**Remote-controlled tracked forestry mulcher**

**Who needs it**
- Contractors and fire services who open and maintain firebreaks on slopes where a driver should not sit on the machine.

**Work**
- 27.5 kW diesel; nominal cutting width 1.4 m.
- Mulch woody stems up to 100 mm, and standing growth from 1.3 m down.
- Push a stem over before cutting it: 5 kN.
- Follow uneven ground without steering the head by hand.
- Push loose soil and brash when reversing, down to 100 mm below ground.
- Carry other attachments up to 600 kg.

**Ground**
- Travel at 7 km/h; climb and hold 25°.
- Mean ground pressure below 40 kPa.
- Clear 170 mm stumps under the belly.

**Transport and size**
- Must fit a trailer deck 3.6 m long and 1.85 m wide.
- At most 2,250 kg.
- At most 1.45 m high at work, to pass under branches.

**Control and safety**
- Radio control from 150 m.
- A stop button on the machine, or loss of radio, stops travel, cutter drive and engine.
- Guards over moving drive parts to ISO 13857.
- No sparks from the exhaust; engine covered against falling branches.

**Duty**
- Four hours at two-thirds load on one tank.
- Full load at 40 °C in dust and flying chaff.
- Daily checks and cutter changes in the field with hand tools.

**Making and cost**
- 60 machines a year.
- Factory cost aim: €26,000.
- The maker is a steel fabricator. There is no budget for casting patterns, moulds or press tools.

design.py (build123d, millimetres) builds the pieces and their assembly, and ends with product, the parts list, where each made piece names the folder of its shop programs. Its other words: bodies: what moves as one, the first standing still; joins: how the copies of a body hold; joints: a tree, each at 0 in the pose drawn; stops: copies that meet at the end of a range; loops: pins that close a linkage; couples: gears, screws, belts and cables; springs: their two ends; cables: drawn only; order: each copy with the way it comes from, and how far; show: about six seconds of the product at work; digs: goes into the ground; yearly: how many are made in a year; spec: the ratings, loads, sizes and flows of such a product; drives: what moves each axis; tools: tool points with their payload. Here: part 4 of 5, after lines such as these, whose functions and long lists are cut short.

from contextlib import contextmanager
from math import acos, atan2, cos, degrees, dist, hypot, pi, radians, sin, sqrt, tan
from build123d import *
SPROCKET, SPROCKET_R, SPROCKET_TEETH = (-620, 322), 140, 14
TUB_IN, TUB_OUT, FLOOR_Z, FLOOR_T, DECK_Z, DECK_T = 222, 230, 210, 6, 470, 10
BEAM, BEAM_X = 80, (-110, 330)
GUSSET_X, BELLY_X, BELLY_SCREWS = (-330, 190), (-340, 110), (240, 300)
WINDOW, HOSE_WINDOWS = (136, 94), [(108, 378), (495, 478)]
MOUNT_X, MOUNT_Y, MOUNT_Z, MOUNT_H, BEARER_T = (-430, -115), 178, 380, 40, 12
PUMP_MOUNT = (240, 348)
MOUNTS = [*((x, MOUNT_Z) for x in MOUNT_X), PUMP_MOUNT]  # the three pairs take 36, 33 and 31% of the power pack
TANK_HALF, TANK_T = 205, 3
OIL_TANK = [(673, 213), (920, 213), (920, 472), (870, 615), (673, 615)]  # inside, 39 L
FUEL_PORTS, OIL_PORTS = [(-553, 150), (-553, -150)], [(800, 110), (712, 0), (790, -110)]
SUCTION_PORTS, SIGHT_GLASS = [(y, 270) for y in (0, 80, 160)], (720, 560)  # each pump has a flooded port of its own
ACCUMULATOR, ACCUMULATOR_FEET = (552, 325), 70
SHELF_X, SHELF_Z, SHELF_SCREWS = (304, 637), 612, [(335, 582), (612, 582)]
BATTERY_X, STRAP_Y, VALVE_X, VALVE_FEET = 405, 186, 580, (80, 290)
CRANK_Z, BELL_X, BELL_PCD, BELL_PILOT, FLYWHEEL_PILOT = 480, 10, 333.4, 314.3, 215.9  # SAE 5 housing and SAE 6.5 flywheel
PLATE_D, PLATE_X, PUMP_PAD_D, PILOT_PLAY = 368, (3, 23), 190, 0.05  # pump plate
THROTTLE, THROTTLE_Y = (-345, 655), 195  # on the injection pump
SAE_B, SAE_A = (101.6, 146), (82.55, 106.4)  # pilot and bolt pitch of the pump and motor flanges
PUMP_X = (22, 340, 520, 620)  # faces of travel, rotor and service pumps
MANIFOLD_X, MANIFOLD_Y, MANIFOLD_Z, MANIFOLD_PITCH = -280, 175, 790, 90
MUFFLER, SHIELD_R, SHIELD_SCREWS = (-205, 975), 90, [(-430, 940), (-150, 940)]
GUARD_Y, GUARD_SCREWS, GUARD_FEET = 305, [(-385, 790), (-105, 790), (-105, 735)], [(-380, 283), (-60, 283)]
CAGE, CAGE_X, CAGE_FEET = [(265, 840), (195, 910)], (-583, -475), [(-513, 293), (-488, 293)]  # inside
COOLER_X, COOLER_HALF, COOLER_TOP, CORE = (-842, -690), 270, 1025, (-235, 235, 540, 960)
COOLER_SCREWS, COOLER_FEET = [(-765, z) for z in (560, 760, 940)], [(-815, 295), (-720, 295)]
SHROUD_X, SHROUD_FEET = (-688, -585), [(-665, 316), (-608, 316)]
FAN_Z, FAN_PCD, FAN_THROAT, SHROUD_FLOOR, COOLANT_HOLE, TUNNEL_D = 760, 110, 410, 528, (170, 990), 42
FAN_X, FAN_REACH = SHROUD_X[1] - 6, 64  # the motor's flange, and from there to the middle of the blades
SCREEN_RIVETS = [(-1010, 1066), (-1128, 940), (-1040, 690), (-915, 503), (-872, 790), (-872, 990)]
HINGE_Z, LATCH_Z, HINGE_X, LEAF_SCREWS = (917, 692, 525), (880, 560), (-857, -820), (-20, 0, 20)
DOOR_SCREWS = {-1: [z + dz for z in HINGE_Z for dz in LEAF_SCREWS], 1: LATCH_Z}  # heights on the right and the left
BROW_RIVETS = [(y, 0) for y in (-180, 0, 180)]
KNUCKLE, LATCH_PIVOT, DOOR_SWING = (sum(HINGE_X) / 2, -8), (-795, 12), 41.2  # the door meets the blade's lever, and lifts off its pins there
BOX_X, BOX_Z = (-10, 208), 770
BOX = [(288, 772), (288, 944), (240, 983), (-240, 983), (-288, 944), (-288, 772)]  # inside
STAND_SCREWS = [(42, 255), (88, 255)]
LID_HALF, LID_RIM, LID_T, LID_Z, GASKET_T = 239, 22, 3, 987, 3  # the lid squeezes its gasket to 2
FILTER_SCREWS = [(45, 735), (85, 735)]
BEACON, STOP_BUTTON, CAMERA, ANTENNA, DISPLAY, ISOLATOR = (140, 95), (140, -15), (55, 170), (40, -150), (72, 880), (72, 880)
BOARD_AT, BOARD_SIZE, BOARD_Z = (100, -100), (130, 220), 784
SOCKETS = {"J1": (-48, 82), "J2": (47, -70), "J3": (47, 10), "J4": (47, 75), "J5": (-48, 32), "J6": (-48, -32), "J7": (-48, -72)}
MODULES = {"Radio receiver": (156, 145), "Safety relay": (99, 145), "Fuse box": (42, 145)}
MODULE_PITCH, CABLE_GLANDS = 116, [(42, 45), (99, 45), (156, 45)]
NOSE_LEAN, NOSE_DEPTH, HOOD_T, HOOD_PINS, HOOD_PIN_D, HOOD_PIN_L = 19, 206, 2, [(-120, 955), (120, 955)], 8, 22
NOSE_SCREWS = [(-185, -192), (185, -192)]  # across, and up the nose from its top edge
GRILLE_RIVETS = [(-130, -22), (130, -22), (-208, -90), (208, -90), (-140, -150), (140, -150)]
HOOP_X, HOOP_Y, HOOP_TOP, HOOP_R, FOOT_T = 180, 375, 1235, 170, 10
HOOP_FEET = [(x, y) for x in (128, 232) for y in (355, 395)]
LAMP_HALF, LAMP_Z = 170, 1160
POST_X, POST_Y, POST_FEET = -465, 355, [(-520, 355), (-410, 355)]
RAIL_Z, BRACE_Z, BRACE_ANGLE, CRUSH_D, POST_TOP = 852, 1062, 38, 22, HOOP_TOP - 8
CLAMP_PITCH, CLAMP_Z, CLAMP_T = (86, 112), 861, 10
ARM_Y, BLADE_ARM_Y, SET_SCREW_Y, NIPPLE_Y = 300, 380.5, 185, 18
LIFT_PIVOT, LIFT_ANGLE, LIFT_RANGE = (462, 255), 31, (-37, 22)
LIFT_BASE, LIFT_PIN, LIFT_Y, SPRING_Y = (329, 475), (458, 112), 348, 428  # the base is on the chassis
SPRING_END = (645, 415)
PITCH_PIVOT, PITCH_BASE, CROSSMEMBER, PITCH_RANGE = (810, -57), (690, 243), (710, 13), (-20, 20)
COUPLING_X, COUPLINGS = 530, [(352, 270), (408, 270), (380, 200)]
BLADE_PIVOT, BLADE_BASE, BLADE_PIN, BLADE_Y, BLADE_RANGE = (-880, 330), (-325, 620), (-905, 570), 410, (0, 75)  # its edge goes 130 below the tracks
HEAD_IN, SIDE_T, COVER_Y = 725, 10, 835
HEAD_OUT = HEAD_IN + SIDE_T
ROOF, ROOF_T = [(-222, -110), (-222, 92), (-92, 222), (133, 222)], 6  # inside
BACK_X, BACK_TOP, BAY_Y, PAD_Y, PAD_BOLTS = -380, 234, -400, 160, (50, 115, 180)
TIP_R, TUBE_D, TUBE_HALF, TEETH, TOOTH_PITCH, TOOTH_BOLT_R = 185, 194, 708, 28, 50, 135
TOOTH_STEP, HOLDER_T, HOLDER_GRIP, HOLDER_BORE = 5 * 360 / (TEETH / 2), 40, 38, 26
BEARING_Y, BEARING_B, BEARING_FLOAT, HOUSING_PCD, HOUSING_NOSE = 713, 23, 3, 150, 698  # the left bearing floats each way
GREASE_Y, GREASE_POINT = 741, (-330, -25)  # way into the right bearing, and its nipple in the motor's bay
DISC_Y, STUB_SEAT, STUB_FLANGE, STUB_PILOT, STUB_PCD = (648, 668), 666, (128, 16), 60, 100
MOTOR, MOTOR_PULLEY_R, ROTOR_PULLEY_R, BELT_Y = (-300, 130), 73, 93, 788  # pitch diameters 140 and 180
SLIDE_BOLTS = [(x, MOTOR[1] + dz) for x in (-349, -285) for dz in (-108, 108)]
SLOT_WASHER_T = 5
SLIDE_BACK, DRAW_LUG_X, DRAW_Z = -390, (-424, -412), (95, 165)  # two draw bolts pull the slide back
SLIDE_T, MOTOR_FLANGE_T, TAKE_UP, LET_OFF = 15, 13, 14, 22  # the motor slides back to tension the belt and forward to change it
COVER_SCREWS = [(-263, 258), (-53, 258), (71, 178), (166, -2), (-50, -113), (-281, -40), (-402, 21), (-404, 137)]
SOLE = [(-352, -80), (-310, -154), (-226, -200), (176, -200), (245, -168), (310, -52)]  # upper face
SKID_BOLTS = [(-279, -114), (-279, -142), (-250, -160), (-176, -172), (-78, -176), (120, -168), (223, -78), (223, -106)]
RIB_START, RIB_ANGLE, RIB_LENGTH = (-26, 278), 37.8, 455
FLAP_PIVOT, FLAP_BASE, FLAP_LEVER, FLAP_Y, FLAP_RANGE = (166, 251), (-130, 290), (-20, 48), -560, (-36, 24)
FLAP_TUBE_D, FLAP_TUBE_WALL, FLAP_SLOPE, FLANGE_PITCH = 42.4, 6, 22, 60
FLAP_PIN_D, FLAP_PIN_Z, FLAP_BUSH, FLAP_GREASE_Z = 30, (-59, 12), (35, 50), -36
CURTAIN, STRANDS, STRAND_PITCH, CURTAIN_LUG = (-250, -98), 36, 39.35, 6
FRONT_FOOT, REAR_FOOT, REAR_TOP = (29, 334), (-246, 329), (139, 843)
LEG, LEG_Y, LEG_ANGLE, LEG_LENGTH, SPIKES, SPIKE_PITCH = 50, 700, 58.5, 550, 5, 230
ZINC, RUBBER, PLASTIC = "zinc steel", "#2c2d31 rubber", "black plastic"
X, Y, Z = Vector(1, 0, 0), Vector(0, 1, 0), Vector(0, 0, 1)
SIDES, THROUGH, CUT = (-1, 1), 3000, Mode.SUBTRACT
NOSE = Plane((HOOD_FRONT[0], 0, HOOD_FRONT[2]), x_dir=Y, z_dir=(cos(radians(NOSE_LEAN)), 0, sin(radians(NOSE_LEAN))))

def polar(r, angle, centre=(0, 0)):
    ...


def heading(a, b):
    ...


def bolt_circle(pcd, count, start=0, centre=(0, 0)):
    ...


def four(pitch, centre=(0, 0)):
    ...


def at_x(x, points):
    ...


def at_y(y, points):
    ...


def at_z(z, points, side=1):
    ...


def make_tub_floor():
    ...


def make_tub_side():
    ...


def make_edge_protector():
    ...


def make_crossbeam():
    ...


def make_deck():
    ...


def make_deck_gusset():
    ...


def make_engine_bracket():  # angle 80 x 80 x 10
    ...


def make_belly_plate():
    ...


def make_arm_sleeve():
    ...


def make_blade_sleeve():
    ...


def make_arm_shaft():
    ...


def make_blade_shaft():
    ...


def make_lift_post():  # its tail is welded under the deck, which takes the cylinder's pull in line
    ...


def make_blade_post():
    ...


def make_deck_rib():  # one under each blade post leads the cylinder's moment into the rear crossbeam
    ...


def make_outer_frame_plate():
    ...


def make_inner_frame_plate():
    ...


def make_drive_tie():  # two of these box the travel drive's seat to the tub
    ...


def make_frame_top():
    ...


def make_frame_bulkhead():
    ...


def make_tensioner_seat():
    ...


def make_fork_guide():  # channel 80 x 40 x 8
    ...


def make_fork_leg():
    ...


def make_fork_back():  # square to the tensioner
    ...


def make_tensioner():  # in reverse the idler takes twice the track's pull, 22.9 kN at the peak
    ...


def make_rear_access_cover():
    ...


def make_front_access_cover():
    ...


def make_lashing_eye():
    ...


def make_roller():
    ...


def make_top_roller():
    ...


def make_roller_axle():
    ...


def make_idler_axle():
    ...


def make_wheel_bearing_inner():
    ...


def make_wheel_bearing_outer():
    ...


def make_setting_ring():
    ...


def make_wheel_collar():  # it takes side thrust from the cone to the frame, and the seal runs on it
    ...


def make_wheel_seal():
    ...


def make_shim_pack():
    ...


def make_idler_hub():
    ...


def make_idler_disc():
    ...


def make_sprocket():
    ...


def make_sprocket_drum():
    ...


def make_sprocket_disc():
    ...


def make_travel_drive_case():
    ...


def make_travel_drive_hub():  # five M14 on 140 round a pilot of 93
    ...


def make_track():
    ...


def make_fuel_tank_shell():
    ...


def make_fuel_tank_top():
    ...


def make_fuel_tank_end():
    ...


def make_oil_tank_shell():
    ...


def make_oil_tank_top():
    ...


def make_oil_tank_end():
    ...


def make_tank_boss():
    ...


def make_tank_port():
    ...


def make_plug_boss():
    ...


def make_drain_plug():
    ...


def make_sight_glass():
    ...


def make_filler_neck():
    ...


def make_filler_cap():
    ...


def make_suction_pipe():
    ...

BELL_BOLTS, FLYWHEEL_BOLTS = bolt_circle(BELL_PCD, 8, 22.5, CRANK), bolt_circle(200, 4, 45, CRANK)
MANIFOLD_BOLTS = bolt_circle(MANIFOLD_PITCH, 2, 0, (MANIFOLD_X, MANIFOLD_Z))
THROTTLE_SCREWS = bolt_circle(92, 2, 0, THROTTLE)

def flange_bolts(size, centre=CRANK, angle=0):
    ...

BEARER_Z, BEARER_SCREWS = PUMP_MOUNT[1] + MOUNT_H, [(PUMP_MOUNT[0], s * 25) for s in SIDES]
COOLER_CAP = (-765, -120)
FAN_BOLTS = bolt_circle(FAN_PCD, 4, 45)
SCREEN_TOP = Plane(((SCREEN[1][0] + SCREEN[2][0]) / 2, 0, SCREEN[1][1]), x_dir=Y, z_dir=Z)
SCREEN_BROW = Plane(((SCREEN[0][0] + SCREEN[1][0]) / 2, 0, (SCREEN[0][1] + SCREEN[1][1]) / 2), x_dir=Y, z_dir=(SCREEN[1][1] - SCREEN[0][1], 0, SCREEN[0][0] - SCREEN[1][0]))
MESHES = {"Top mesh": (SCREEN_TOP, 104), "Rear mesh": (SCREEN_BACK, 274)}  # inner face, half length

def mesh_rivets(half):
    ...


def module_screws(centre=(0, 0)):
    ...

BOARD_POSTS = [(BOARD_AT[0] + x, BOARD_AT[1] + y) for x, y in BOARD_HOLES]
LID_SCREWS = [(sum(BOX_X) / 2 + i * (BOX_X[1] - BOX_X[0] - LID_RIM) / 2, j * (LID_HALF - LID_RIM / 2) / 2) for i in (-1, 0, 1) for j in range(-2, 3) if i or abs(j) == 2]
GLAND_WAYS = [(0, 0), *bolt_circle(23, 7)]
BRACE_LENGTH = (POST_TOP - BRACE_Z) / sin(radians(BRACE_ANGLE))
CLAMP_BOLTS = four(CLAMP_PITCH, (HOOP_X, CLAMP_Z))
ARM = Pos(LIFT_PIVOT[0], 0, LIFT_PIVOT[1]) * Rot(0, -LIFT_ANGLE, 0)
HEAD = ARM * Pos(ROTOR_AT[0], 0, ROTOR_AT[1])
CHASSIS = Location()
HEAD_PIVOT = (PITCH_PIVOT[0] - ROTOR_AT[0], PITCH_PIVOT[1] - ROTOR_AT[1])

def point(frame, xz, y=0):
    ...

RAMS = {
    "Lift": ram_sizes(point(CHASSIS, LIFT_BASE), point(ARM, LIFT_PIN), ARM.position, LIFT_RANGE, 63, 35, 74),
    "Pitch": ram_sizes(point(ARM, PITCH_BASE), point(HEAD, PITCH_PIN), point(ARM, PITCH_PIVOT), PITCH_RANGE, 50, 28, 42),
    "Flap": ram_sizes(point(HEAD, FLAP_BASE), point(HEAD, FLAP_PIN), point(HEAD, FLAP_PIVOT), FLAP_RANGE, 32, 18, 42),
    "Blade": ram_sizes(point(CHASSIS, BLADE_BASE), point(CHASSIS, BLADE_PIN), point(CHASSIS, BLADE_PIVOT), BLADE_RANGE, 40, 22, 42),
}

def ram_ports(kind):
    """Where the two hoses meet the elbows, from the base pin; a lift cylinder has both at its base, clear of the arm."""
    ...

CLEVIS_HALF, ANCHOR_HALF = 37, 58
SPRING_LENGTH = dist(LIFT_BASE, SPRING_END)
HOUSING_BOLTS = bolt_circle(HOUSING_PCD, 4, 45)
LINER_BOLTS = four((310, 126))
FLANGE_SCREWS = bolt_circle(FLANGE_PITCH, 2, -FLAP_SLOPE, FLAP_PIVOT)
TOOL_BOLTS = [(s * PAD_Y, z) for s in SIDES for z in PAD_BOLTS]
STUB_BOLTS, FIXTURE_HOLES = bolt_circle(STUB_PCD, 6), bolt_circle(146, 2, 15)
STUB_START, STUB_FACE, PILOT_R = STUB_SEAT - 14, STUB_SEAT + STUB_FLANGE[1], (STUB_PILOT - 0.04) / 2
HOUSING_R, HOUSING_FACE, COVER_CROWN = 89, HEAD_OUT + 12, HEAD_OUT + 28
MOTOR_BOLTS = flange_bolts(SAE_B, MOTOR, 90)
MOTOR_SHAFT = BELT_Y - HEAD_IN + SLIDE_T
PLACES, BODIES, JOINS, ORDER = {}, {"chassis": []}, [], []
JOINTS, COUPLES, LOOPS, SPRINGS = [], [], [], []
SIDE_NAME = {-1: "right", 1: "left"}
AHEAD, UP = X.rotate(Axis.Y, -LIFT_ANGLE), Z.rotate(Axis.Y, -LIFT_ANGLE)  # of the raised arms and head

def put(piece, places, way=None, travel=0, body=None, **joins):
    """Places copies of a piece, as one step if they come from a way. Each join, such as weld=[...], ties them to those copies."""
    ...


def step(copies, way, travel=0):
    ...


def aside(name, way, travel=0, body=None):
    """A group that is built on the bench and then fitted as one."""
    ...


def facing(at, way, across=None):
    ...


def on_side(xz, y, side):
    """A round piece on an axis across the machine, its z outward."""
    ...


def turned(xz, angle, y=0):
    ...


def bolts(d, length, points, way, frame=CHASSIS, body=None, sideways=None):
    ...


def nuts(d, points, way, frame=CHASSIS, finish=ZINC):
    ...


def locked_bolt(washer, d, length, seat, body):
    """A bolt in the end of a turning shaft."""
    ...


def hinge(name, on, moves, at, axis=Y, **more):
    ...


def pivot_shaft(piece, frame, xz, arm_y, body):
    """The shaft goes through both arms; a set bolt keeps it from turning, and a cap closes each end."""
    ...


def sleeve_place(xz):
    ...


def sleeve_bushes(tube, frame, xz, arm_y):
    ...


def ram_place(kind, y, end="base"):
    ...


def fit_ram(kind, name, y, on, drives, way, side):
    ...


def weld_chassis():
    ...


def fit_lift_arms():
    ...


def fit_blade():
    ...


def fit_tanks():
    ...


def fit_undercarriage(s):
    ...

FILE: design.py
def fit_power_pack():
    put("Engine mount", [Pos(p) for s in SIDES for p in at_y(s * MOUNT_Y, MOUNTS)], Z, 150)
    with aside("power pack", Z, 600):
        put("Engine", CHASSIS, Z, 100)
        put("Throttle actuator", CHASSIS, Y, 80)
        bolts(6, 16, at_y(THROTTLE_Y + 6, THROTTLE_SCREWS), Y)
        put("Pump coupling", CHASSIS, X, 80)
        bolts(8, 20, at_x(-22, FLYWHEEL_BOLTS), X)
        put("Pump plate", CHASSIS, X, 50)
        bolts(10, 30, at_x(PLATE_X[1], BELL_BOLTS), X)
        for pump, x, flange, d in zip(("Travel pump", "Rotor pump", "Service pump"), PUMP_X, (SAE_B, SAE_B, SAE_A), (12, 12, 10)):
            put(pump, CHASSIS, X, 80)
            bolts(d, 30, at_x(x + 14, flange_bolts(flange)), X)
        put("Pump bearer", CHASSIS, -Z, 50)
        bolts(10, 25, at_z(BEARER_Z, BEARER_SCREWS), -Z)
    for s in SIDES:
        bolts(10, 25, [(x, s * MOUNT_Y, MOUNT_Z + MOUNT_H + 12) for x in MOUNT_X], Z, sideways=Vector(0, s * 100, 105))
        bolts(10, 25, [(PUMP_MOUNT[0], s * MOUNT_Y, BEARER_Z + BEARER_T)], Z)
    put("Accumulator", Pos(ACCUMULATOR[0], -TUB_IN, ACCUMULATOR[1]), [Y * 8, Z * 400])
    bolts(8, 16, at_y(-TUB_OUT, bolt_circle(ACCUMULATOR_FEET, 2, 0, ACCUMULATOR)), -Y)
    for s in SIDES:
        put(f"{SIDE_NAME[s].capitalize()} guard", CHASSIS, [Vector(0, s * 50, 10), Z * 500])
        bolts(8, 12, at_z(DECK_Z + 3, GUARD_FEET, s), Z)
    with aside("muffler", -Y, 200):
        put("Muffler", CHASSIS, Z, 50)
        put("Muffler shield", CHASSIS, [X * -60, Z * 200])
        for s in SIDES:
            bolts(6, 10, at_y(MUFFLER[0] + s * (SHIELD_R + 1.5), SHIELD_SCREWS), Y * s)
    put("Air cleaner", CHASSIS, Y, 200)
    for s in SIDES:
        bolts(8, 20, at_y(s * (MANIFOLD_Y + 8), MANIFOLD_BOLTS), Y * s)
    put("Heat guard", CHASSIS, -Y, 150)
    bolts(8, 12, at_y(-GUARD_Y - 2, GUARD_SCREWS), -Y)
    for x in BELLY_X:
        put("Belly plate", Pos(x, 0, FLOOR_Z - FLOOR_T), -Z, 40)
        bolts(8, 20, at_z(FLOOR_Z - FLOOR_T - 5, four(BELLY_SCREWS, (x, 0))), -Z)


def door_nuts(x, side, wall):
    """Weld nuts behind the hinges on the right, or the latches on the left."""
    put("Small weld nut", [facing((x, side * (COOLER_HALF - 3), z), -Y * side) for z in DOOR_SCREWS[side]], -Y * side, 30, weld=wall)


def fit_cooling():
    with aside("fan shroud", Z, 600):
        shroud = put("Fan shroud", CHASSIS, Z, 50)
        shroud += put("Fan shroud", Pos(sum(SHROUD_X), 0, 0) * Rot(0, 0, 180), -Y, 50, weld=shroud)
        guard = put("Fan guard", Pos(FAN_X, 0, 0), X, 50, weld=shroud)
        put("Fan ring", Pos(FAN_X - FAN_REACH - 1.5, 0, 0), -X, 80, weld=shroud)
        rim = put("Seal frame", Pos(SHROUD_X[0] + 1, 0, 0), -X, 50, weld=shroud)
        put("Shroud floor", CHASSIS, -Z, 100, weld=guard + rim)
        tunnel = put("Hose tunnel", CHASSIS, X, 120, weld=guard + rim)
        put("Hose grommet", facing((SHROUD_X[1], *COOLANT_HOLE), X), X, 40, press=tunnel)
        put("Cooler seal", Pos(SHROUD_X[0] + 1, 0, 0), -X, 50, glue=rim)
        axis = facing((FAN_X, 0, FAN_Z), X)
        step(put("Fan motor", axis) + put("Fan wheel", axis, body="fan"), -X, 200)
        bolts(8, 12, at_z(3, FAN_BOLTS), Z, axis)
    hinge("fan", "chassis", "fan", axis.position, X)
    bolts(8, 12, [p for s in SIDES for p in at_z(DECK_Z + 3, SHROUD_FEET, s)], Z)
    for s in SIDES:
        put(f"{SIDE_NAME[s].capitalize()} fan cage", CHASSIS, [Vector(0, s * 60, 10), Z * 600])
        bolts(8, 12, at_z(DECK_Z + 3, CAGE_FEET, s), Z)
    with aside("cooler", [X * -10, Z * 600]):
        half = []
        for s in SIDES:
            half = put(f"{SIDE_NAME[s].capitalize()} cooler frame", CHASSIS, Y * s, 50, weld=half)
            door_nuts(HINGE_X[1], s, half)
        put("Cooler", CHASSIS, -Z, 600)
        for s in SIDES:
            bolts(8, 16, at_y(s * COOLER_HALF, COOLER_SCREWS), Y * s)
    bolts(8, 12, [p for s in SIDES for p in at_z(DECK_Z + 3, COOLER_FEET, s)], Z)
    with aside("screen door", -X, 200, "door"):
        wrap = put("Screen wrap", CHASSIS, Z, 50)
        for s in SIDES:
            door_nuts(HINGE_X[0], s, put("Screen side" if s < 0 else "Left screen side", Pos(0, s * (COOLER_HALF - 1.5), 0), Y * s, 50, weld=wrap))
        for s in SIDES:
            put("Side mesh", Pos(0, s * (COOLER_HALF - 3.5), 0), -Y * s, 100)
            put("Long rivet", [on_side(xz, COOLER_HALF, s) for xz in SCREEN_RIVETS], Y * s, 20)
        for mesh, (plane, half) in MESHES.items():
            put(mesh, plane.location, [plane.z_dir * -25, Vector(60, 0, -50 if plane is SCREEN_TOP else -12), X * 400])
            put("Short rivet", [plane.location * Pos(u, v, 2) for u, v in mesh_rivets(half)], plane.z_dir, 20)
        put("Brow strip", SCREEN_BROW.location, [SCREEN_BROW.z_dir * -10, Z * -80, X * 200])
        put("Long rivet", [SCREEN_BROW.location * Pos(u, v, 2) for u, v in BROW_RIVETS], SCREEN_BROW.z_dir, 20)
    for z in HINGE_Z:
        place = Pos(0, -COOLER_HALF, z)
        step(put("Frame hinge leaf", place) + put("Door hinge leaf", place, body="door"), -Y, 40)
    keepers, levers = put("Latch keeper", [Pos(0, COOLER_HALF, z) for z in LATCH_Z], Y, 40, "door"), []
    latches = {"upper latch": 60, "lower latch": 60}
    for s, heights in DOOR_SCREWS.items():
        bolts(6, 16, [(HINGE_X[0], s * (COOLER_HALF + 5), z) for z in heights], Y * s, body="door", sideways=Vector(0, s * 300, 450))
    for (name, swing), z in zip(latches.items(), LATCH_Z):
        unit = put("Latch base", Pos(0, COOLER_HALF, z)) + put("Latch lever", Pos(0, COOLER_HALF, z), body=name)
        step(unit, Y, 40)
        hinge(name, "chassis", name, (LATCH_PIVOT[0], COOLER_HALF + LATCH_PIVOT[1], z), -Z, range=[0, swing], holds_by=unit)
        levers += unit[1:]
    for s, heights in DOOR_SCREWS.items():
        bolts(6, 16, [(HINGE_X[1], s * (COOLER_HALF + 5), z) for z in heights], Y * s)
    hinge("door", "chassis", "door", (KNUCKLE[0], KNUCKLE[1] - COOLER_HALF, HINGE_Z[1]), Z, range=[0, DOOR_SWING], lifts_off=True, after=latches, holds_by=[levers[0], keepers[0]])


def panel_device(device, place, wall, *way_out):
    """Each has a sealing ring under its foot."""
    put(device, place, Plane(place).z_dir, 30)
    put("Panel nut", place * Pos(0, 0, -wall - 6), [Plane(place).z_dir * -100, *way_out])


def fit_controls():
    with aside("shelf", Z, 200):
        shelf = put("Shelf", CHASSIS, Z, 50)
        put("Battery stop", [Pos(BATTERY_X + s * 89.6, 0, SHELF_Z) for s in SIDES], Z, 50, weld=shelf)
        valve_feet, strap_feet = four(VALVE_FEET, (VALVE_X, 0)), [(BATTERY_X, s * STRAP_Y) for s in SIDES]
        put("Valve block", Pos(VALVE_X, 0, SHELF_Z), Z, 100)
        bolts(8, 20, at_z(SHELF_Z + 8, valve_feet), Z)
        put("Battery", Pos(BATTERY_X, 0, SHELF_Z), Z, 200)
        put("Battery strap", Pos(BATTERY_X, 0, SHELF_Z), Z, 220)
        bolts(8, 16, at_z(SHELF_Z + 3, strap_feet), Z)
        nuts(8, at_z(SHELF_Z - 4, valve_feet + strap_feet), -Z)
    for s in SIDES:
        bolts(8, 12, at_y(s * (TUB_OUT + 4), SHELF_SCREWS), Y * s)
    middle = (STAND_SCREWS[0][0] + STAND_SCREWS[1][0]) / 2
    put("Box stand", [Pos(middle, 0, 0) * Rot(0, 0, 90 - 90 * s) * Pos(-middle, 0, 0) for s in SIDES], Z, 300)
    bolts(8, 12, [p for s in SIDES for p in at_z(DECK_Z + 4, STAND_SCREWS, s)], Z)
    put("Fuel filter", CHASSIS, -Y, 100)
    bolts(8, 20, at_y(-298, FILTER_SCREWS), -Y)
    nuts(8, at_y(-286, FILTER_SCREWS), Y)
    inside = BOX_Z + 4
    with aside("control box", Z, 300):
        floor = put("Box floor", CHASSIS, Z, 50)
        put("Large weld nut", [Pos(p) for s in SIDES for p in at_z(inside, STAND_SCREWS, s)], Z, 50, weld=floor)
        rear = put("Box end", Pos(BOX_X[0], 0, 0), -X, 50, weld=floor)
        front = put("Box end", Pos(BOX_X[1] - 2, 0, 0), X, 50, weld=floor)
        put("Hood pin", [facing(p, X) for p in at_x(BOX_X[1], HOOD_PINS)], X, 30, weld=front)
        with aside("box cover", Z, 250):
            cover = put("Box cover", CHASSIS, Z, 50, weld=floor + rear + front)
            put("Small weld nut", [facing(p, -Z) for p in at_z(BOX[2][1], LID_SCREWS)], -Z, 30, weld=cover)
        panel_device("Display", on_side(DISPLAY, BOX[0][0] + 2, 1), 2, Z * 200)
        panel_device("Isolator", on_side(ISOLATOR, BOX[0][0] + 2, -1), 2, Z * 200)
        put("Cable gland", [facing(p, -Z) for p in at_z(BOX_Z, CABLE_GLANDS)], -Z, 30)
        put("Gland nut", [Pos(p) for p in at_z(inside, CABLE_GLANDS)], Z, 220)
        put("Board spacer", [Pos(x, y, inside) for x, y in BOARD_POSTS], Z, 30)
        put("Driver board", Pos(*BOARD_AT, BOARD_Z), Z, 220)
        put("Board screw", [Pos(x, y, BOARD_Z + 1.6) for x, y in BOARD_POSTS], Z, 30)
        for unit, centre in MODULES.items():
            put(unit, Pos(*centre, inside), Z, 220)
            bolts(6, 16, at_z(inside + 5, module_screws(centre)), Z)
            nuts(6, at_z(BOX_Z, module_screws(centre)), -Z)
        put("Lid gasket", Pos(0, 0, BOX[2][1] + 2), Z, 30, glue=cover)
    for s in SIDES:
        bolts(8, 16, at_z(BOX_Z - 4, STAND_SCREWS, s), -Z)
    with aside("hood", [X * (HOOD_PIN_L + 2), Z * 60, Vector(-HOOD_PIN_L - 2, 0, 60), Z * 75, Vector(-90, 0, 300)]):
        skin = put("Hood", CHASSIS, Z, 50)
        put("Hood rib", CHASSIS, -X, 50, weld=skin)
        put("Hood nose", NOSE.location, NOSE.z_dir, 50, weld=skin)
        put("Hood grille", NOSE.location, NOSE.z_dir, 50)
        put("Short rivet", [NOSE.location * Pos(u, v, 1) for u, v in GRILLE_RIVETS], NOSE.z_dir, 20)
    bolts(8, 16, at_z(0, NOSE_SCREWS), Z, NOSE.location)


def fit_box_lid():
    """It comes off to the left, behind the hoop and under the canopy."""
    with aside("box lid", [Z * 50, Y * 90, X * -64, Y * 600]):
        put("Box lid", Pos(0, 0, LID_Z), Z, 50)
        for device, at in (("Beacon", BEACON), ("Stop button", STOP_BUTTON), ("Camera", CAMERA), ("Antenna", ANTENNA)):
            panel_device(device, Pos(*at, LID_Z + LID_T), LID_T)
    for row, way in ((LID_SCREWS[:5], Y * 700), (LID_SCREWS[5:], X * 500)):
        bolts(6, 12, at_z(LID_Z + LID_T, row), Z, sideways=way)


def fit_hoop_and_canopy():
    with aside("hoop", Z, 800):
        tube = put("Hoop", Pos(HOOP_X, 0, 0), Z, 50)
        put("Hoop foot", [Pos(0, s * HOOP_Y, DECK_Z) for s in SIDES], -Z, 50, weld=tube)
        put("Lamp tab", [Pos(HOOP_X, s * (LAMP_HALF + 2), LAMP_Z) for s in SIDES], -Z, 50, weld=tube)
        put("Crush sleeve", [on_side((HOOP_X, RAIL_Z), HOOP_Y, s) for s in SIDES], Y, 60, weld=tube)
        put("Light bar", Pos(HOOP_X, 0, LAMP_Z), X, 100)
        for s in SIDES:
            bolts(8, 16, [(HOOP_X, s * (LAMP_HALF + 4), LAMP_Z)], Y * s)
    bolts(10, 20, [p for s in SIDES for p in at_z(DECK_Z + FOOT_T, HOOP_FEET, s)], Z)
    with aside("canopy", Z, 800):
        roof = put("Roof bow", [Pos(x, 0, HOOP_TOP + 25) for x in (POST_X, HOOP_X)], Z, 50)
        for s in SIDES:
            rail = put("Roof rail", Pos(0, s * POST_Y, HOOP_TOP + 25), Y * s, 50, weld=roof[:2])
            caps = put("Post cap", [Pos(x, s * POST_Y, 0) for x in (POST_X, POST_X - 35 - BRACE_LENGTH * cos(radians(BRACE_ANGLE)))], -Z, 50, weld=rail)
            post = put("Canopy post", Pos(POST_X, s * POST_Y, 0), -Z, 50, weld=caps[:1])
            put("Canopy brace", turned((POST_X - 35, BRACE_Z), 180 - BRACE_ANGLE, s * POST_Y) * Rot(-90, 0, 0), Y * s, 80, weld=caps[1:] + post)
            put("Post foot", Pos(0, s * POST_Y, DECK_Z), -Z, 50, weld=post)
            put("Rail pad", Pos(POST_X, s * (POST_Y + 35), RAIL_Z), Y * s, 50, weld=post)
            roof += rail
        put("Canopy", CHASSIS, Z, 100, weld=roof)
    for s in SIDES:
        bolts(10, 20, at_z(DECK_Z + FOOT_T, POST_FEET, s), Z, sideways=Vector(0, s * 200, 110))
        put("Side rail", Pos(0, s * (HOOP_Y + 28), 0), Y * s, 50)
        bolts(12, 25, [(POST_X, s * (HOOP_Y + 31), RAIL_Z)], Y * s)
        put("Rail plate", Pos(0, s * (HOOP_Y - 25 - CLAMP_T / 2), 0), X, 300)
        bolts(12, 70, [(HOOP_X, s * (HOOP_Y + 31), RAIL_Z)], Y * s)
        bolts(8, 70, at_y(s * (HOOP_Y + 31), CLAMP_BOLTS), Y * s)


def weld_head():
    roof = put("Head roof", HEAD, UP, 50)
    put("Counter cutter", [HEAD * Pos(40, s * 352, ROOF[-1][1]) * Rot(180, 0, 0) for s in SIDES], -UP, 60, weld=roof)
    put("Counter cutter", [HEAD * Pos(ROOF[0][0], s * 352, 10) * Rot(0, 90, 0) for s in SIDES], AHEAD, 60, weld=roof)
    put("Head bulkhead", [HEAD * Pos(0, y, 0) for y in (BAY_Y + 10, -PAD_Y, 0, PAD_Y)], -AHEAD, 60, weld=roof)
    back = put("Head back", HEAD, -AHEAD, 400, weld=roof)
    put("Mount pad", [HEAD * Pos(0, s * PAD_Y, 0) for s in SIDES], -AHEAD, 50, weld=back)
    put("Pitch lug", [HEAD * Pos(0, s * (CLEVIS_HALF - 7.5), 0) for s in SIDES], UP, 50, weld=back)
    put("Flap lug", [HEAD * Pos(0, FLAP_Y + s * (CLEVIS_HALF - 7.5), 0) for s in SIDES], UP, 50, weld=roof)
    put("Leg lug", [HEAD * Pos(0, s * (LEG_Y - LEG / 2 - 4), 0) for s in SIDES], UP, 50, weld=roof)
    put("Curtain lug", [HEAD * Pos(0, s * CURTAIN_LUG * STRAND_PITCH, 0) for s in SIDES], -UP, 60, weld=roof)
    for s in SIDES:
        side = put(f"{SIDE_NAME[s].capitalize()} head side", HEAD * Pos(0, s * (HEAD_IN + SIDE_T / 2), 0), Y * s, 50, weld=roof + back * (s > 0))
        put("Left rib" if s > 0 else "Cover rib", HEAD * turned(RIB_START, -RIB_ANGLE, s * HEAD_OUT), Y * s, 50, weld=side)
        put("Nose rib", HEAD * Pos(0, s * (HEAD_OUT + 18), 0), Y * s, 50, weld=side)
        put("Flap stop", HEAD * turned(FLAP_PIVOT, FLAP_RANGE[0], s * (HEAD_IN - 10)), AHEAD, 200, weld=side)
        if s < 0:
            put("Draw lug", HEAD * Pos(0, -HEAD_IN, 0), -AHEAD, 50, weld=side)
            put("Cover post", [HEAD * on_side(xz, HEAD_OUT, s) for xz in COVER_SCREWS], -Y, 120, weld=side)

def fit_rotor():
    ends = {s: HEAD * on_side((0, 0), 0, s) for s in SIDES}
    with aside("rotor", -UP, 500):
        tube, stubs = put("Rotor tube", ends[1], Y, 50, "rotor"), {}
        for s in SIDES:
            put("Rotor disc", ends[s], Y * s, 100, "rotor", weld=tube)
        # Each half's teeth are spread evenly round the tube, and the halves mirror each other
        stations = [ends[-1] * Pos(0, 0, s * (k + 0.5) * TOOTH_PITCH) * Rot(0, 0, k * TOOTH_STEP) for s in SIDES for k in range(TEETH // 2)]
        for station in stations:
            put("Tooth holder", station, Plane(station * Rot(0, 0, 40)).y_dir, 100, "rotor", weld=tube)
            put("Depth limiter", station, Plane(station * Rot(0, 0, 20)).x_dir, 200, "rotor", weld=tube)
        for station in stations:
            put("Tooth", station, Plane(station).y_dir, 100, "rotor")
            put("Tooth screw", station * facing((-HOLDER_GRIP, TOOTH_BOLT_R, 0), -X), -Plane(station).x_dir, 140, "rotor")
        for s in SIDES:
            stubs[s] = put("Idle stub" if s > 0 else "Drive stub", ends[s], Y * s, 100, "rotor")
            bolts(6, 10, at_z(DISC_Y[1], FIXTURE_HOLES), Z, ends[s], "rotor")
            bolts(12, 35, at_z(STUB_FACE, STUB_BOLTS), Z, ends[s], "rotor")
        for half in (stations[:TEETH // 2], stations[TEETH // 2:]):  # two weights at each end, opposite each other on a drum that runs true
            for place in (half[-1] * Rot(0, 0, 300), half[-2] * Rot(0, 0, 120 + TOOTH_STEP)):
                put("Balance weight", place, Plane(place).x_dir, 120, "rotor", weld=tube)
        for s in SIDES:
            put("Wear disc", ends[s], Y * s, 120)
    for s in SIDES:
        out, end = Y * s, ends[s]
        with aside(f"{SIDE_NAME[s]} bearing housing", out, 130):
            housing = put("Idle housing" if s > 0 else "Bearing housing", end, out, 50)
            put("Shaft seal", end * Pos(0, 0, HOUSING_NOSE + 1), -out, 30, press=housing)
        seat = end * Pos(0, 0, BEARING_Y)
        step(put("Rotor bearing inner", seat, body="rotor", press=stubs[s]) + put("Rotor bearing outer", seat), out, 120)
        if s > 0:
            put("Axle cap", end * Pos(0, 0, BEARING_Y + BEARING_B), out, 30, "rotor")
            locked_bolt("Large lock washer", 12, 25, end * Pos(0, 0, BEARING_Y + BEARING_B + 6), "rotor")
            put("Idle cover", end, out, 50)
            put("Grease nipple", end * Pos(0, 0, COVER_CROWN), out, 20)
        else:
            put("Pulley spacer", end, out, 100, "rotor")
            cover = put("Drive cover", end, out, 110)
            put("Shaft seal", end * Pos(0, 0, HOUSING_FACE - 3), out, 110, press=cover)
            put("Grease fitting", HEAD * facing((-HOUSING_R, -GREASE_Y, 0), -X, Z), [AHEAD * -8, out * 50])
            put("Grease fitting", HEAD * on_side(GREASE_POINT, HEAD_OUT, s), out, 20)
            put("Grease nipple", HEAD * facing((GREASE_POINT[0], -HEAD_IN, GREASE_POINT[1]), Y), Y, 20)
        bolts(12, 40, at_z(HOUSING_FACE + 6, HOUSING_BOLTS), Z, end)
        bolts(10, 25, at_z(HEAD_OUT, LINER_BOLTS), Z, end)
    put("Pulley key", ends[-1], AHEAD, 20, "rotor")
    big = put("Rotor pulley", ends[-1] * Pos(0, 0, BELT_Y), -Y, 100, "rotor")
    put("Axle cap", ends[-1] * Pos(0, 0, BELT_Y + 27), -Y, 40, "rotor")
    locked_bolt("Large lock washer", 12, 25, ends[-1] * Pos(0, 0, BELT_Y + 33), "rotor")
    flange = HEAD * on_side(MOTOR, HEAD_IN - SLIDE_T, -1)
    with aside("rotor motor", [Y * 90, AHEAD * -300]):
        put("Motor slide", HEAD * Pos(0, -HEAD_IN, 0), Y, 50)
        step(put("Rotor motor case", flange) + put("Rotor motor shaft", flange, body="motor shaft"), Y, 100)
        bolts(12, 25, at_y(SLIDE_T + MOTOR_FLANGE_T - HEAD_IN, MOTOR_BOLTS), Y, HEAD, sideways=AHEAD * -150)
    put("Slot washer", [HEAD * facing(p, Y) for p in at_y(SLIDE_T - HEAD_IN, SLIDE_BOLTS)], [Y * 30, AHEAD * -300])
    bolts(12, 30, at_y(SLIDE_T + SLOT_WASHER_T - HEAD_IN, SLIDE_BOLTS), Y, HEAD, sideways=AHEAD * -300)
    small = put("Motor pulley", flange * Pos(0, 0, MOTOR_SHAFT), -Y, 110, "motor shaft")
    put("Pin cap", flange * Pos(0, 0, MOTOR_SHAFT), -Y, 60, "motor shaft")
    locked_bolt("Small lock washer", 10, 20, flange * Pos(0, 0, MOTOR_SHAFT + 5), "motor shaft")
    belt = put("Belt", HEAD * Pos(0, -BELT_Y, 0), {"in_place": "wound"})  # endless, laid on with the motor slid forward
    bolts(8, 45, [(DRAW_LUG_X[0], SLIDE_T / 2 - HEAD_IN, z) for z in DRAW_Z], -X, HEAD)  # 2 Nm on each put 2.5 kN on the belt
    hinge("rotor", "head", "rotor", HEAD.position)
    hinge("rotor motor", "head", "motor shaft", flange.position)
    COUPLES.append({"follows": "rotor motor", "drive": "rotor", "between": small + big, "belt": belt[0]})
    with aside("belt cover", -Y, 150):
        face = put("Belt cover", HEAD * Pos(0, -COVER_Y, 0), Y, 50)
        for strip in ("Rear cover band", "Front cover band"):
            put(strip, HEAD * Pos(0, -COVER_Y, 0), Y, 120, weld=face)
    bolts(8, 16, at_y(-COVER_Y - 3, COVER_SCREWS), -Y, HEAD)


def fit_flap_and_skids():
    hub = HEAD * turned(FLAP_PIVOT, 0)
    with aside("flap", (AHEAD + UP).normalized(), 400, "flap"):
        tube = put("Flap tube", hub * Rot(90, 0, 0), Y, 50)
        ribs = put("Flap rib", [hub * Pos(0, y, 0) for y in (-440, 0, 440)], Y, 1200, weld=tube)
        put("Flap lever", [hub * Pos(0, FLAP_Y + s * (CLEVIS_HALF - 7.5), 0) for s in SIDES], -Y, 250, weld=tube)
        put("Flap", hub, (AHEAD + UP * 0.4).normalized(), 200, weld=tube + ribs)
        for s in SIDES:
            put("Flap bush", hub * on_side((0, 0), HEAD_IN - 1 - FLAP_BUSH[1] / 2, s), Y * s, 60, press=tube)
    for s in SIDES:
        place = hub * Rot(0, FLAP_SLOPE, 0) * on_side((0, 0), HEAD_OUT, s)
        with aside(f"{SIDE_NAME[s]} flap pin", Y * s, 120):
            put("Flap pin", place, Y * s, 100, weld=put("Flap flange", place, Y * s, 50))
            put("Grease nipple", place * Pos(0, 0, FLAP_PIN_Z[1]), Y * s, 20)
        bolts(8, 16, at_y(s * (HEAD_OUT + 6), FLANGE_SCREWS), Y * s, HEAD)
    hinge("flap", "head", "flap", hub.position, -Y, range=list(FLAP_RANGE))
    fit_ram("Flap", "flap", FLAP_Y, "head", "flap", UP, 1)
    strands = []
    for k in range(STRANDS):
        eye, name = point(HEAD, CURTAIN, (k - (STRANDS - 1) / 2) * STRAND_PITCH), f"strand {k + 1}"
        strands += put("Curtain chain", facing(eye, -Z, Y), body=name)
        hinge(name, "head", name, eye, slack=True)
    step(strands, -UP, 120)
    gaps = [k * STRAND_PITCH for k in range(-STRANDS // 2, STRANDS // 2 + 1) if abs(k) != CURTAIN_LUG]
    put("Curtain spacer", [HEAD * turned(CURTAIN, 0, y) for y in gaps], -UP, 60)
    for s in SIDES:
        with aside(f"{SIDE_NAME[s]} skid", Y * s, 130):
            plate = put("Skid plate", HEAD * Pos(0, s * (HEAD_OUT + 5), 0), Y, 50)
            sole = put("Skid sole", HEAD * Pos(0, s * (HEAD_OUT + 36), 0), -UP, 170, weld=plate)
            put("Skid gusset", [HEAD * Pos(x, s * (HEAD_OUT + 10), SOLE[2][1]) * Rot(0, 0, 90 - 90 * s) for x in (-120, 60)], Y * s, 80, weld=plate + sole)
        bolts(10, 20, at_y(s * (HEAD_OUT + 10), SKID_BOLTS), Y * s, HEAD)
    put("Curtain rod", HEAD * turned(CURTAIN, 0), Y, 1550)
    for s in SIDES:
        nuts(10, at_y(s * (HEAD_OUT + 10), [CURTAIN]), Y * s, HEAD, "blackened steel")


def fit_push_bar():
    frame = HEAD * turned(FRONT_FOOT, LEG_ANGLE)
    along, inside = Plane(frame).x_dir, LEG_Y - LEG / 2
    with aside("push bar", UP, 200):
        bar = put("Crossbar", frame * Pos(LEG_LENGTH + LEG / 2, 0, 0), UP, 50)
        for k in range(SPIKES):
            place = HEAD * Pos(0, (k - SPIKES // 2) * SPIKE_PITCH, 0)
            put("Spike", place, AHEAD, 150, weld=put("Spike web", place, AHEAD, 50, weld=bar))
        for s in SIDES:
            leg = put("Front leg", frame * Pos(0, s * LEG_Y, 0), -along, 50, weld=bar)
            put("Crush sleeve", HEAD * on_side(FRONT_FOOT, LEG_Y, s), Y * s, 60, weld=leg)
            put("Knee brace", frame * facing((LEG_LENGTH, s * inside, 0), Z * s, -X), -Plane(frame).z_dir, 80, weld=bar + leg)
            put("Horn", HEAD * Pos(0, s * (HEAD_IN + 4), 0), Y * s, 50, weld=bar + leg)
            put("Horn cheek", HEAD * Pos(0, s * (inside - 4), 0), -AHEAD, 200, weld=leg)
            with aside(f"{SIDE_NAME[s]} rear leg", -AHEAD, 120):
                stay = put("Rear leg", HEAD * turned(REAR_FOOT, heading(REAR_FOOT, REAR_TOP), s * LEG_Y), -AHEAD, 50)
                put("Crush sleeve", [HEAD * on_side(xz, LEG_Y, s) for xz in (REAR_FOOT, REAR_TOP)], Y * s, 60, weld=stay)
            bolts(16, 90, at_y(s * (HEAD_IN + 8), [REAR_TOP]), Y * s, HEAD)
            nuts(16, at_y(s * (inside - 8), [REAR_TOP]), -Y * s, HEAD)
    for s in SIDES:
        bolts(16, 90, at_y(s * HEAD_OUT, [FRONT_FOOT, REAR_FOOT]), Y * s, HEAD)
        nuts(16, at_y(s * (inside - 8), [FRONT_FOOT, REAR_FOOT]), -Y * s, HEAD)


def fit_head():
    hinge("pitch", "arms", "head", point(ARM, PITCH_PIVOT), -Y, range=list(PITCH_RANGE))
    with aside("head", AHEAD, 400, "head"):
        weld_head()
        fit_rotor()
        fit_flap_and_skids()
        fit_push_bar()
        with aside("tool plate", -AHEAD, 100):
            plate = put("Tool plate", HEAD, UP, 50)
            ears = put("Tool ear", [HEAD * Pos(0, s * 225, 0) for s in SIDES], -AHEAD, 50, weld=plate)
            sleeve_bushes(put("Arm sleeve", HEAD * sleeve_place(HEAD_PIVOT), Y, 600, weld=ears), HEAD, HEAD_PIVOT, ARM_Y)
        bolts(16, 30, at_x(BACK_X - 32, TOOL_BOLTS), -X, HEAD)
    pivot_shaft("Arm shaft", HEAD, HEAD_PIVOT, ARM_Y, "head")
    fit_ram("Pitch", "pitch", 0, "arms", "head", UP, -1)


weld_chassis()
fit_tanks()
fit_lift_arms()
fit_blade()
fit_undercarriage(-1)
fit_undercarriage(1)
fit_power_pack()
fit_cooling()
fit_controls()
fit_hoop_and_canopy()
fit_box_lid()
fit_head()

# ---------------------------------------------------------------- hoses and cables

CABLES = []
HOSE, LOOM, LIVE = "#1d1e20 rubber", "black plastic", "red plastic"


def on_arms(x, y, z):
    return "arms", point(ARM, (x, z), y)


def on_head(x, y, z):
    return "head", point(HEAD, (x, z), y)


def on_port(kind, name, y, port, *offsets):
    """The last stretch of a hose into an elbow of a cylinder."""
    x, z = ram_ports(kind)[port]
    return [(f"{name} barrel", point(ram_place(kind, y), (x + dx, z), dy)) for dx, dy in offsets]


def socket(plug):
    """The way out of one of the board's keyed sockets."""
    x, y = SOCKETS[plug]
    return [(BOARD_AT[0] + x, BOARD_AT[1] + y, BOARD_Z + z) for z in (1.6, 45)]


def lay(d, finish, *points):
    bodies, spots = zip(*(p if len(p) == 2 else ("chassis", Vector(p)) for p in points))
    legs = [(b - a).normalized() for a, b in zip(spots, spots[1:])]
    ways = [(a + b).normalized() for a, b in zip(legs[:1] + legs, legs + legs[-1:])]
    CABLES.append({"d": d, "finish": finish, "through": [[body, list(spot), list(way)] for body, spot, way in zip(bodies, spots, ways)]})


def lay_hoses():
    for s in SIDES:
        side = SIDE_NAME[s]
        for d, x, y in ((22, 72, 322), (22, 108, 354), (10, 136, 401), (10, 156, 419)):  # travel loop, brake line and case drain
            lay(d, HOSE, (x, s * 57, 430), (x, s * 115, 420), (x, s * 226, 378), (x - 115, s * (y - 12), 332), (BEAM_X[0], s * y, SPROCKET[1]), (-330, s * y, SPROCKET[1]), (SPROCKET[0] + 85, s * y, SPROCKET[1]))
        for k, x in enumerate((385, 420)):  # lift cylinders
            lay(12, HOSE, (565 + 25 * k, s * 128, 672), (x + 135, s * 190, 668), (x + 50, s * 232, 655), (x, s * 256, 605), *on_port("Lift", f"{side} lift", s * LIFT_Y, k, (-22, -s * 65), (0, -s * 10)))
        for k in (0, 1):  # blade cylinders
            z = 14 * k
            ends = on_port("Blade", f"{side} blade", s * BLADE_Y, k, *[(-200, s * 22)] * k, (-60, 0), (-10, 0))
            lay(12, HOSE, (545, s * 128, 640 + z), (505, s * 205, 640 + z), (330, s * 218, 636 + z), (225, s * 275, 535 + z), (120, s * 322, 494 + z), (0, s * 350, 498 + z), (-130, s * BLADE_Y, 570 + z), (-275, s * BLADE_Y, 664 + z), *ends)
    (y0, z0), (y1, z1), (y2, z2) = COUPLINGS
    tail, main, small = COUPLING_X - 45, COUPLING_X + 175, COUPLING_X + 140

    def out_of_tub(z):
        return [(490, -57, z), (508, -144, z), (HOSE_WINDOWS[1][0] - 13, -215, z), (415, -260, z - 5)]

    # Rotor loop and case drain: pump to couplings in a sleeved bow that unrolls as the arms go down, then on to the motor.
    # The loop is compact spiral hose, 16 bore and 350 bar, whose least bend radius is 100.
    lay(25, HOSE, *out_of_tub(479), (309, -256, 498), (246, -291, 546), (240, -338, 628), (310, -y0 - 10, 706), (430, -y0 - 10, 748), (590, -y0, 728), on_arms(tail - 45, -y0, z0 + 12), on_arms(tail, -y0, z0))
    lay(25, HOSE, *out_of_tub(452), (309, -260, 471), (246, -304, 521), (235, -373, 613), (311, 12 - y1, 702), (430, 10 - y1, 744), (590, -y1, 728), on_arms(tail - 45, -y1, z1 + 12), on_arms(tail, -y1, z1))
    lay(18, HOSE, *out_of_tub(505), (320, -266, 518), (268, -296, 560), (268, -348, 615), (318, -y2, 684), (425, -y2, 724), (540, -y2, 716), (680, -y2, 662), on_arms(tail - 40, -y2, z2 + 8), on_arms(tail, -y2, z2))
    lay(72, "#2a2b2d rubber", (250, -362, 622), (312, -y2, 702), (425, -y2, 741), (540, -y2, 733))
    lay(62, "#2a2b2d rubber", (468, y2, 765), (570, y2, 755), (660, y2, 722))
    for y, z in COUPLINGS[:2]:  # crimped ferrules
        lay(32, ZINC, on_arms(tail - 45, -y, z + 12), on_arms(tail, -y, z))
    lay(25, HOSE, on_arms(main, -y0, z0), on_arms(main + 60, -y0, z0 + 4), on_head(-326, -y0, 372), on_head(-185, -369, 402),  # their loop over the head is slack for the pitch
        on_head(-85, -448, 423), on_head(-80, -549, 424), on_head(-151, -622, 394), on_head(-251, -611, 313), on_head(-272, -544, 202))
    lay(25, HOSE, on_arms(main, -y1, z1), on_arms(main + 60, -y1, z1 + 4), on_head(-320, -403, 354), on_head(-182, -396, 359),
        on_head(-76, -494, 376), on_head(-97, -606, 385), on_head(-204, -655, 372), on_head(-308, -607, 311), on_head(-328, -544, 202))
    lay(16, HOSE, on_arms(small, -y2, z2), on_arms(small + 70, -y2 - 6, z2), on_head(-430, -415, 290), on_head(-345, -440, 285), on_head(-305, -445, 205), on_head(-300, -465, 142), on_head(-300, -513, 130))
    for k, (y, z) in enumerate(COUPLINGS[:2]):
        e = 16 * k
        # Pitch cylinder, and the flap cylinder by way of the left couplings; both leave by the hood's notch
        lay(12, HOSE, (612, 128, 640 + e), (640, 195, 640 + e), (655 + e, 256, 625 + e), (640 + e, 262, 500), on_arms(255 + e, 264, 35 + e), on_arms(345, 268, 35 + e), on_arms(490, 275, 160 + e), on_arms(640, 250, 215 + e), *on_port("Pitch", "pitch", 0, k, (0, 90), (0, 10)))
        lay(12, HOSE, (596, 128, 636 + e), (598, 200, 636 + e), (575 + e, 256, 630 + e), (480, 300 + e, 645 + e), (425, y - 10, 705), (465, y, 765), (570, y, 755), on_arms(tail - 40, y, z), on_arms(tail, y, z))
        lay(12, HOSE, on_arms(small, y, z), on_arms(small + 80, y - 10, z), on_head(-330, 380, 300 + e), on_head(-170, 290, 320 + e), on_head(-95, 0, 352 + e), on_head(-75 + e, -300, 300), *on_port("Flap", "flap", FLAP_Y, k, (0, 80), (0, 10)))
        # Fan motor
        lay(14, HOSE, (545, 128, 676 + e), (505, 190, 680 + e), (300, 200, 685 + e), (120, 215, 690 + e), (-60, 240, 700 + e), (-440, 235, 715 + e), (-535, 140, 745 + e), (-545, 39, 752 + e))
    # Suction hoses of 25 bore: 18 L/min to each charge pump at 0.6 m/s, 27 L/min to the gear pumps at 0.9 m/s
    tails = at_x(OIL_TANK[0][0] - TANK_T - 64, SUCTION_PORTS)
    lay(35, HOSE, tails[0], (560, 0, 285), (505, 0, 332), (478, 0, 400))
    lay(35, HOSE, tails[1], (545, 86, 284), (465, 114, 335), (372, 112, 393), (310, 57, 430))
    lay(35, HOSE, tails[2], (537, 178, 296), (488, 186, 360), (494, 168, 435), (545, 108, 475), (575, 39, 478))
    lay(12, HOSE, (ACCUMULATOR[0], 72 - TUB_IN, ACCUMULATOR[1] + 95), (580, -170, 465), (640, -200, 520), (660, -200, 610), (645, -175, 665), (612, -128, 680))  # float
    lay(6, LOOM, on_head(GREASE_POINT[0], -HEAD_OUT - 14, GREASE_POINT[1]), on_head(-312, -775, -22), on_head(-275, -764, -15), on_head(-215, -743, -6), on_head(-103, -GREASE_Y, 0))  # grease line
    lay(9, "#b4b8bd plastic", (COOLER_CAP[0], COOLER_CAP[1] - 24, 1036), (-745, -215, 1040), (-712, -272, 1028), (-700, -279, 950), (-700, -277, 720), (-700, -277, 490))  # coolant overflow
    for k, x in enumerate((310, 470)):
        lay(20, HOSE, (x - 60, 57, 530), (x - 15, 145 - 30 * k, 535), (590, 175 - 40 * k, 545 - 10 * k), (652, 150 - 38 * k, 605), (690 - 22 * k, 85 - 30 * k, 658), (712 - 16 * k, 18 - 10 * k, 668))  # case drains, straight to the tank
        lay(14, HOSE, (600 - 35 * k, -39, 480), (610 - 20 * k, -95 - 20 * k, 490), (650, -140 - 20 * k, 570), (655, -105 - 25 * k, 640), (625, -70 - 30 * k, 665))  # gear pumps to valve block
    lay(18, HOSE, (560, -128, 690), (505, -190, 688), (300, -195, 670), (130, -215, 600), (-20, -215, 515), (-480, -215, 505), (-705, -215, 500))  # valve block to cooler
    lay(18, HOSE, (-705, -243, 500), (-480, -243, 505), (-20, -240, 530), (130, -235, 640), (300, -205, 715), (620, -180, 715), (700, -125, 700), (748, -110, 695))  # cooler to return filter
    lay(30, HOSE, (-490, 30, 795), (-526, 66, 845), (-526, 125, 925), (-548, 162, 978), (-590, *COOLANT_HOLE), (-620, *COOLANT_HOLE), (-705, *COOLANT_HOLE))  # coolant
    lay(30, HOSE, (-490, 90, 500), (-600, 85, 500), (-705, 85, 500))
    lay(10, HOSE, (-535, -150, 500), (-480, -185, 535), (-70, -262, 555), (-2, -315, 605), (8, -330, 685), (40, -330, 709))  # fuel
    lay(10, HOSE, (90, -320, 709), (128, -290, 715), (118, -200, 735), (20, -40, 720), (-50, 140, 705), (-270, 160, 700))
    lay(8, HOSE, (-420, 160, 690), (-500, 140, 660), (-545, 40, 600), (-553, -80, 520), (-553, -132, 500))  # fuel return
    for s, caps in ((-1, [(850, 598), (904, 543), (952, 640)]), (1, [(865, 610), (912, 570)])):  # dust caps on their tethers
        for x, z in caps:
            put("Dust cap", Pos(x, s * 428, z), Y * s, 300, "arms")
            lay(4, "#1f35c4 plastic", on_arms(COUPLING_X + 5, s * 428, 225), ("arms", Vector(x - 12, s * 428, z + 45)), ("arms", Vector(x, s * 428, z)))


def lay_cables():
    under, top = LID_Z + LID_T - 16, BOX_Z + 4
    isolator, starter = (ISOLATOR[0], 14 - BOX[0][0], ISOLATOR[1]), (-70, 178, 650)
    receiver, relay, fuses = ([(x, y, top + h + 45), (x, y, top + h)] for (x, y), h in zip(MODULES.values(), (120, 90, 70)))

    def down(gland, way):
        """Out of the box, through one way of a gland."""
        x, y = (a + b for a, b in zip(CABLE_GLANDS[gland], GLAND_WAYS[way]))
        return [(x, y - 20, 850), (x, y, 800), (x, y, BOX_Z), (x, y, BOX_Z - 30)]

    lay(12, LIVE, isolator, (95, -200, 890), *down(2, 0), (185, 25, 695), (245, -25, 715), (290, -100, 780), (338, -125, 794))  # battery plus
    lay(12, LIVE, isolator, (55, -200, 885), *down(0, 0), (20, 100, 685), (-25, 170, 655), starter)
    lay(12, LOOM, (338, 125, 794), (285, 125, 760), (200, 125, 620), (PUMP_X[0], 100, 580))  # battery minus to the engine
    lay(6, LOOM, *fuses[::-1], (120, 90, 900), *down(2, 1), (190, 65, 715), (240, 100, 730), (338, 125, 794))  # minus to the fuse box
    lay(8, LIVE, starter, (-35, 120, 690), (-35, -120, 690), (-200, -185, 660), (-360, -190, 640))  # alternator
    lay(8, LIVE, isolator, (60, -200, 905), (30, 100, 915), *fuses)
    lay(6, LOOM, *fuses[::-1], (60, 170, 930), *relay)
    lay(7, LOOM, *socket("J1"), (35, 60, 905), *fuses)
    lay(6, LOOM, *socket("J1"), (75, 60, 920), *relay)
    lay(5, LOOM, *socket("J5"), (130, 60, 945), *receiver)
    lay(5, LOOM, *receiver[::-1], (125, 170, 955), *relay)
    lay(5, LOOM, (*STOP_BUTTON, under), (*STOP_BUTTON, under - 25), (110, 90, 925), *relay)
    lay(4, LOOM, (*ANTENNA, under), (*ANTENNA, under - 25), (110, 50, 935), *receiver)
    lay(5, LOOM, *socket("J4"), (*BEACON, under - 40), (*BEACON, under))
    lay(5, LOOM, *fuses[::-1], (*CAMERA, under - 30), (*CAMERA, under))
    lay(5, LOOM, *socket("J6"), (62, 100, 890), (DISPLAY[0], 235, DISPLAY[1]), (DISPLAY[0], BOX[0][0] - 14, DISPLAY[1]))
    lay(12, LOOM, *socket("J3"), *down(1, 0), (150, 100, 700), (300, 178, 745), (500, 176, 770), (558, 123, 748))  # valve coils
    for k, (x, y) in enumerate(((110, 85), (250, 85), (110, -85), (250, -85), (435, 85))):  # pump coils
        lay(5, LOOM, *socket("J2"), *down(1, k + 1), ((CABLE_GLANDS[1][0] + x) / 2, 1.3 * y, 660 - x / 6), (x - 12, 1.45 * y, CRANK_Z + 100), (x, y, CRANK_Z + 93))
    lay(5, LOOM, *socket("J2"), *down(1, 6), (110, 20, 660), (110, 0, CRANK_Z + 112))  # brake release
    lay(7, LOOM, *socket("J4"), *down(0, 2), (20, 90, 712), (-30, 125, 722), (-150, 140, 725), (-270, 140, 710))  # stop solenoid
    lay(4, LOOM, *socket("J2"), (80, 80, 895), *fuses)  # start relay
    lay(6, LIVE, *fuses[::-1], (30, 70, 895), *down(0, 1), (20, 110, 700), (-30, 165, 675), (-70, 178, 664))  # starter solenoid
    lay(6, LIVE, *fuses[::-1], (20, 70, 895), *down(0, 4), (10, 62, 718), (-25, 72, 730), (-60, 80, 760))  # glow plugs
    lay(7, LOOM, *socket("J7"), *down(0, 5), (0, 50, 708), (-60, 60, 715))  # coolant and oil senders
    lay(5, LOOM, *socket("J7"), *down(0, 6), (15, 18, 712), (-25, 3, 708), (-40, 0, CRANK_Z + 200))  # engine speed
    lay(6, LOOM, *socket("J4"), *down(0, 3), (15, 130, 705), (-60, 220, 680), (-220, 228, 665), (THROTTLE[0] + 34, THROTTLE_Y + 30, THROTTLE[1]))  # throttle
    lay(5, LOOM, *socket("J7"), *down(2, 2), (190, 110, 720), (300, 172, 768), (500, 170, 795), (640, 80, 780), (700, 15, 730), (*OIL_PORTS[1], 682))  # oil level and temperature
    lay(5, LOOM, *socket("J7"), *down(0, 7), (35, -10, 705), (10, -120, 690), (-70, -170, 600), (-340, -175, 540), (-490, -210, 552), (-545, -175, 548), (*FUEL_PORTS[1], 514))  # fuel level
    lay(6, LOOM, *socket("J4"), *down(2, 3), (148, 95, 720), (140, 200, 735), (142, 305, 762), (144, 326, 900), (144, 335, 1080), (144, 270, 1165), (144, 180, 1168), (HOOP_X - 24, 150, LAMP_Z))  # light bar


lay_hoses()
lay_cables()


def lifted(angle):
    """The arms at that angle, with each float chain swung to where its spring holds it."""
    def arm_pin(turn):
        return polar(hypot(*LIFT_PIN), heading((0, 0), LIFT_PIN) + LIFT_ANGLE + turn, LIFT_PIVOT)

    links, span = dist(arm_pin(0), SPRING_END), dist(arm_pin(angle), LIFT_BASE)
    sag = degrees(acos(min((links ** 2 + span ** 2 - SPRING_LENGTH ** 2) / (2 * links * span), 1)))
    swing = (heading(arm_pin(angle), LIFT_BASE) + sag - heading(arm_pin(0), SPRING_END) - angle + 180) % 360 - 180
    return {"lift": angle, **{f"{side} chain": round(swing) for side in SIDE_NAME.values()}}


def ram_drive(kind, count, speed):
    """Cylinders pulling at 180 bar (200 at the peak) on their shortest lever; load-holding valves are their brakes."""
    ram = RAMS[kind]
    per_bar = count * pi / 4 * (ram["bore"] ** 2 - ram["rod"] ** 2) * ram["lever"] / 1e4
    by = [f"{kind} barrel-1", f"{kind} rod-1"]
    return {"joint": kind.lower(), "by": by, "rated": 180 * per_bar // 10 * 10, "peak": 200 * per_bar // 10 * 10, "speed": speed, "brake": True}


def copies(piece, shape):
    return [place * shape for place in PLACES[piece]]


if __name__ == "__main__":
    assembly = Compound(children=[
        *copies("Tub floor", make_tub_floor()),  # Tub floor
        *copies("Tub side", make_tub_side()),  # Tub side
        *copies("Edge protector", make_edge_protector()),  # Edge protector
        *copies("Crossbeam", make_crossbeam()),  # Crossbeam
        *copies("Deck", make_deck()),  # Deck
        *copies("Deck gusset", make_deck_gusset()),  # Deck gusset
        *copies("Engine bracket", make_engine_bracket()),  # Engine bracket
        *copies("Belly plate", make_belly_plate()),  # Belly plate
        *copies("Arm sleeve", make_arm_sleeve()),  # Arm sleeve
        *copies("Blade sleeve", make_blade_sleeve()),  # Blade sleeve
        *copies("Arm shaft", make_arm_shaft()),  # Arm shaft
        *copies("Blade shaft", make_blade_shaft()),  # Blade shaft
        *copies("Lift post", make_lift_post()),  # Lift post
        *copies("Blade post", make_blade_post()),  # Blade post
        *copies("Deck rib", make_deck_rib()),  # Deck rib
        *copies("Outer frame plate", make_outer_frame_plate()),  # Outer frame plate
        *copies("Inner frame plate", make_inner_frame_plate()),  # Inner frame plate
        *copies("Drive tie", make_drive_tie()),  # Drive tie
        *copies("Frame top", make_frame_top()),  # Frame top
        *copies("Frame bulkhead", make_frame_bulkhead()),  # Frame bulkhead
        *copies("Tensioner seat", make_tensioner_seat()),  # Tensioner seat
        *copies("Fork guide", make_fork_guide()),  # Fork guide
        *copies("Fork leg", make_fork_leg()),  # Fork leg
        *copies("Fork back", make_fork_back()),  # Fork back
        *copies("Tensioner", make_tensioner()),  # Tensioner
        *copies("Rear access cover", make_rear_access_cover()),  # Rear access cover
        *copies("Front access cover", make_front_access_cover()),  # Front access cover
        *copies("Lashing eye", make_lashing_eye()),  # Lashing eye
        *copies("Roller", make_roller()),  # Roller
        *copies("Top roller", make_top_roller()),  # Top roller
        *copies("Roller axle", make_roller_axle()),  # Roller axle
        *copies("Idler axle", make_idler_axle()),  # Idler axle
        *copies("Wheel bearing inner", make_wheel_bearing_inner()),  # Wheel bearing inner
        *copies("Wheel bearing outer", make_wheel_bearing_outer()),  # Wheel bearing outer
        *copies("Setting ring", make_setting_ring()),  # Setting ring
        *copies("Wheel collar", make_wheel_collar()),  # Wheel collar
        *copies("Wheel seal", make_wheel_seal()),  # Wheel seal
        *copies("Shim pack", make_shim_pack()),  # Shim pack
        *copies("Idler hub", make_idler_hub()),  # Idler hub
        *copies("Idler disc", make_idler_disc()),  # Idler disc
        *copies("Sprocket", make_sprocket()),  # Sprocket
        *copies("Sprocket drum", make_sprocket_drum()),  # Sprocket drum
        *copies("Sprocket disc", make_sprocket_disc()),  # Sprocket disc
        *copies("Travel drive case", make_travel_drive_case()),  # Travel drive case
        *copies("Travel drive hub", make_travel_drive_hub()),  # Travel drive hub
        *copies("Track", make_track()),  # Track
        *copies("Fuel tank shell", make_fuel_tank_shell()),  # Fuel tank shell
        *copies("Fuel tank top", make_fuel_tank_top()),  # Fuel tank top
        *copies("Fuel tank end", make_fuel_tank_end()),  # Fuel tank end
        *copies("Oil tank shell", make_oil_tank_shell()),  # Oil tank shell
        *copies("Oil tank top", make_oil_tank_top()),  # Oil tank top
        *copies("Oil tank end", make_oil_tank_end()),  # Oil tank end
        *copies("Tank boss", make_tank_boss()),  # Tank boss
        *copies("Tank port", make_tank_port()),  # Tank port
        *copies("Plug boss", make_plug_boss()),  # Plug boss
        *copies("Drain plug", make_drain_plug()),  # Drain plug
        *copies("Sight glass", make_sight_glass()),  # Sight glass
        *copies("Filler neck", make_filler_neck()),  # Filler neck
        *copies("Filler cap", make_filler_cap()),  # Filler cap
        *copies("Suction pipe", make_suction_pipe()),  # Suction pipe
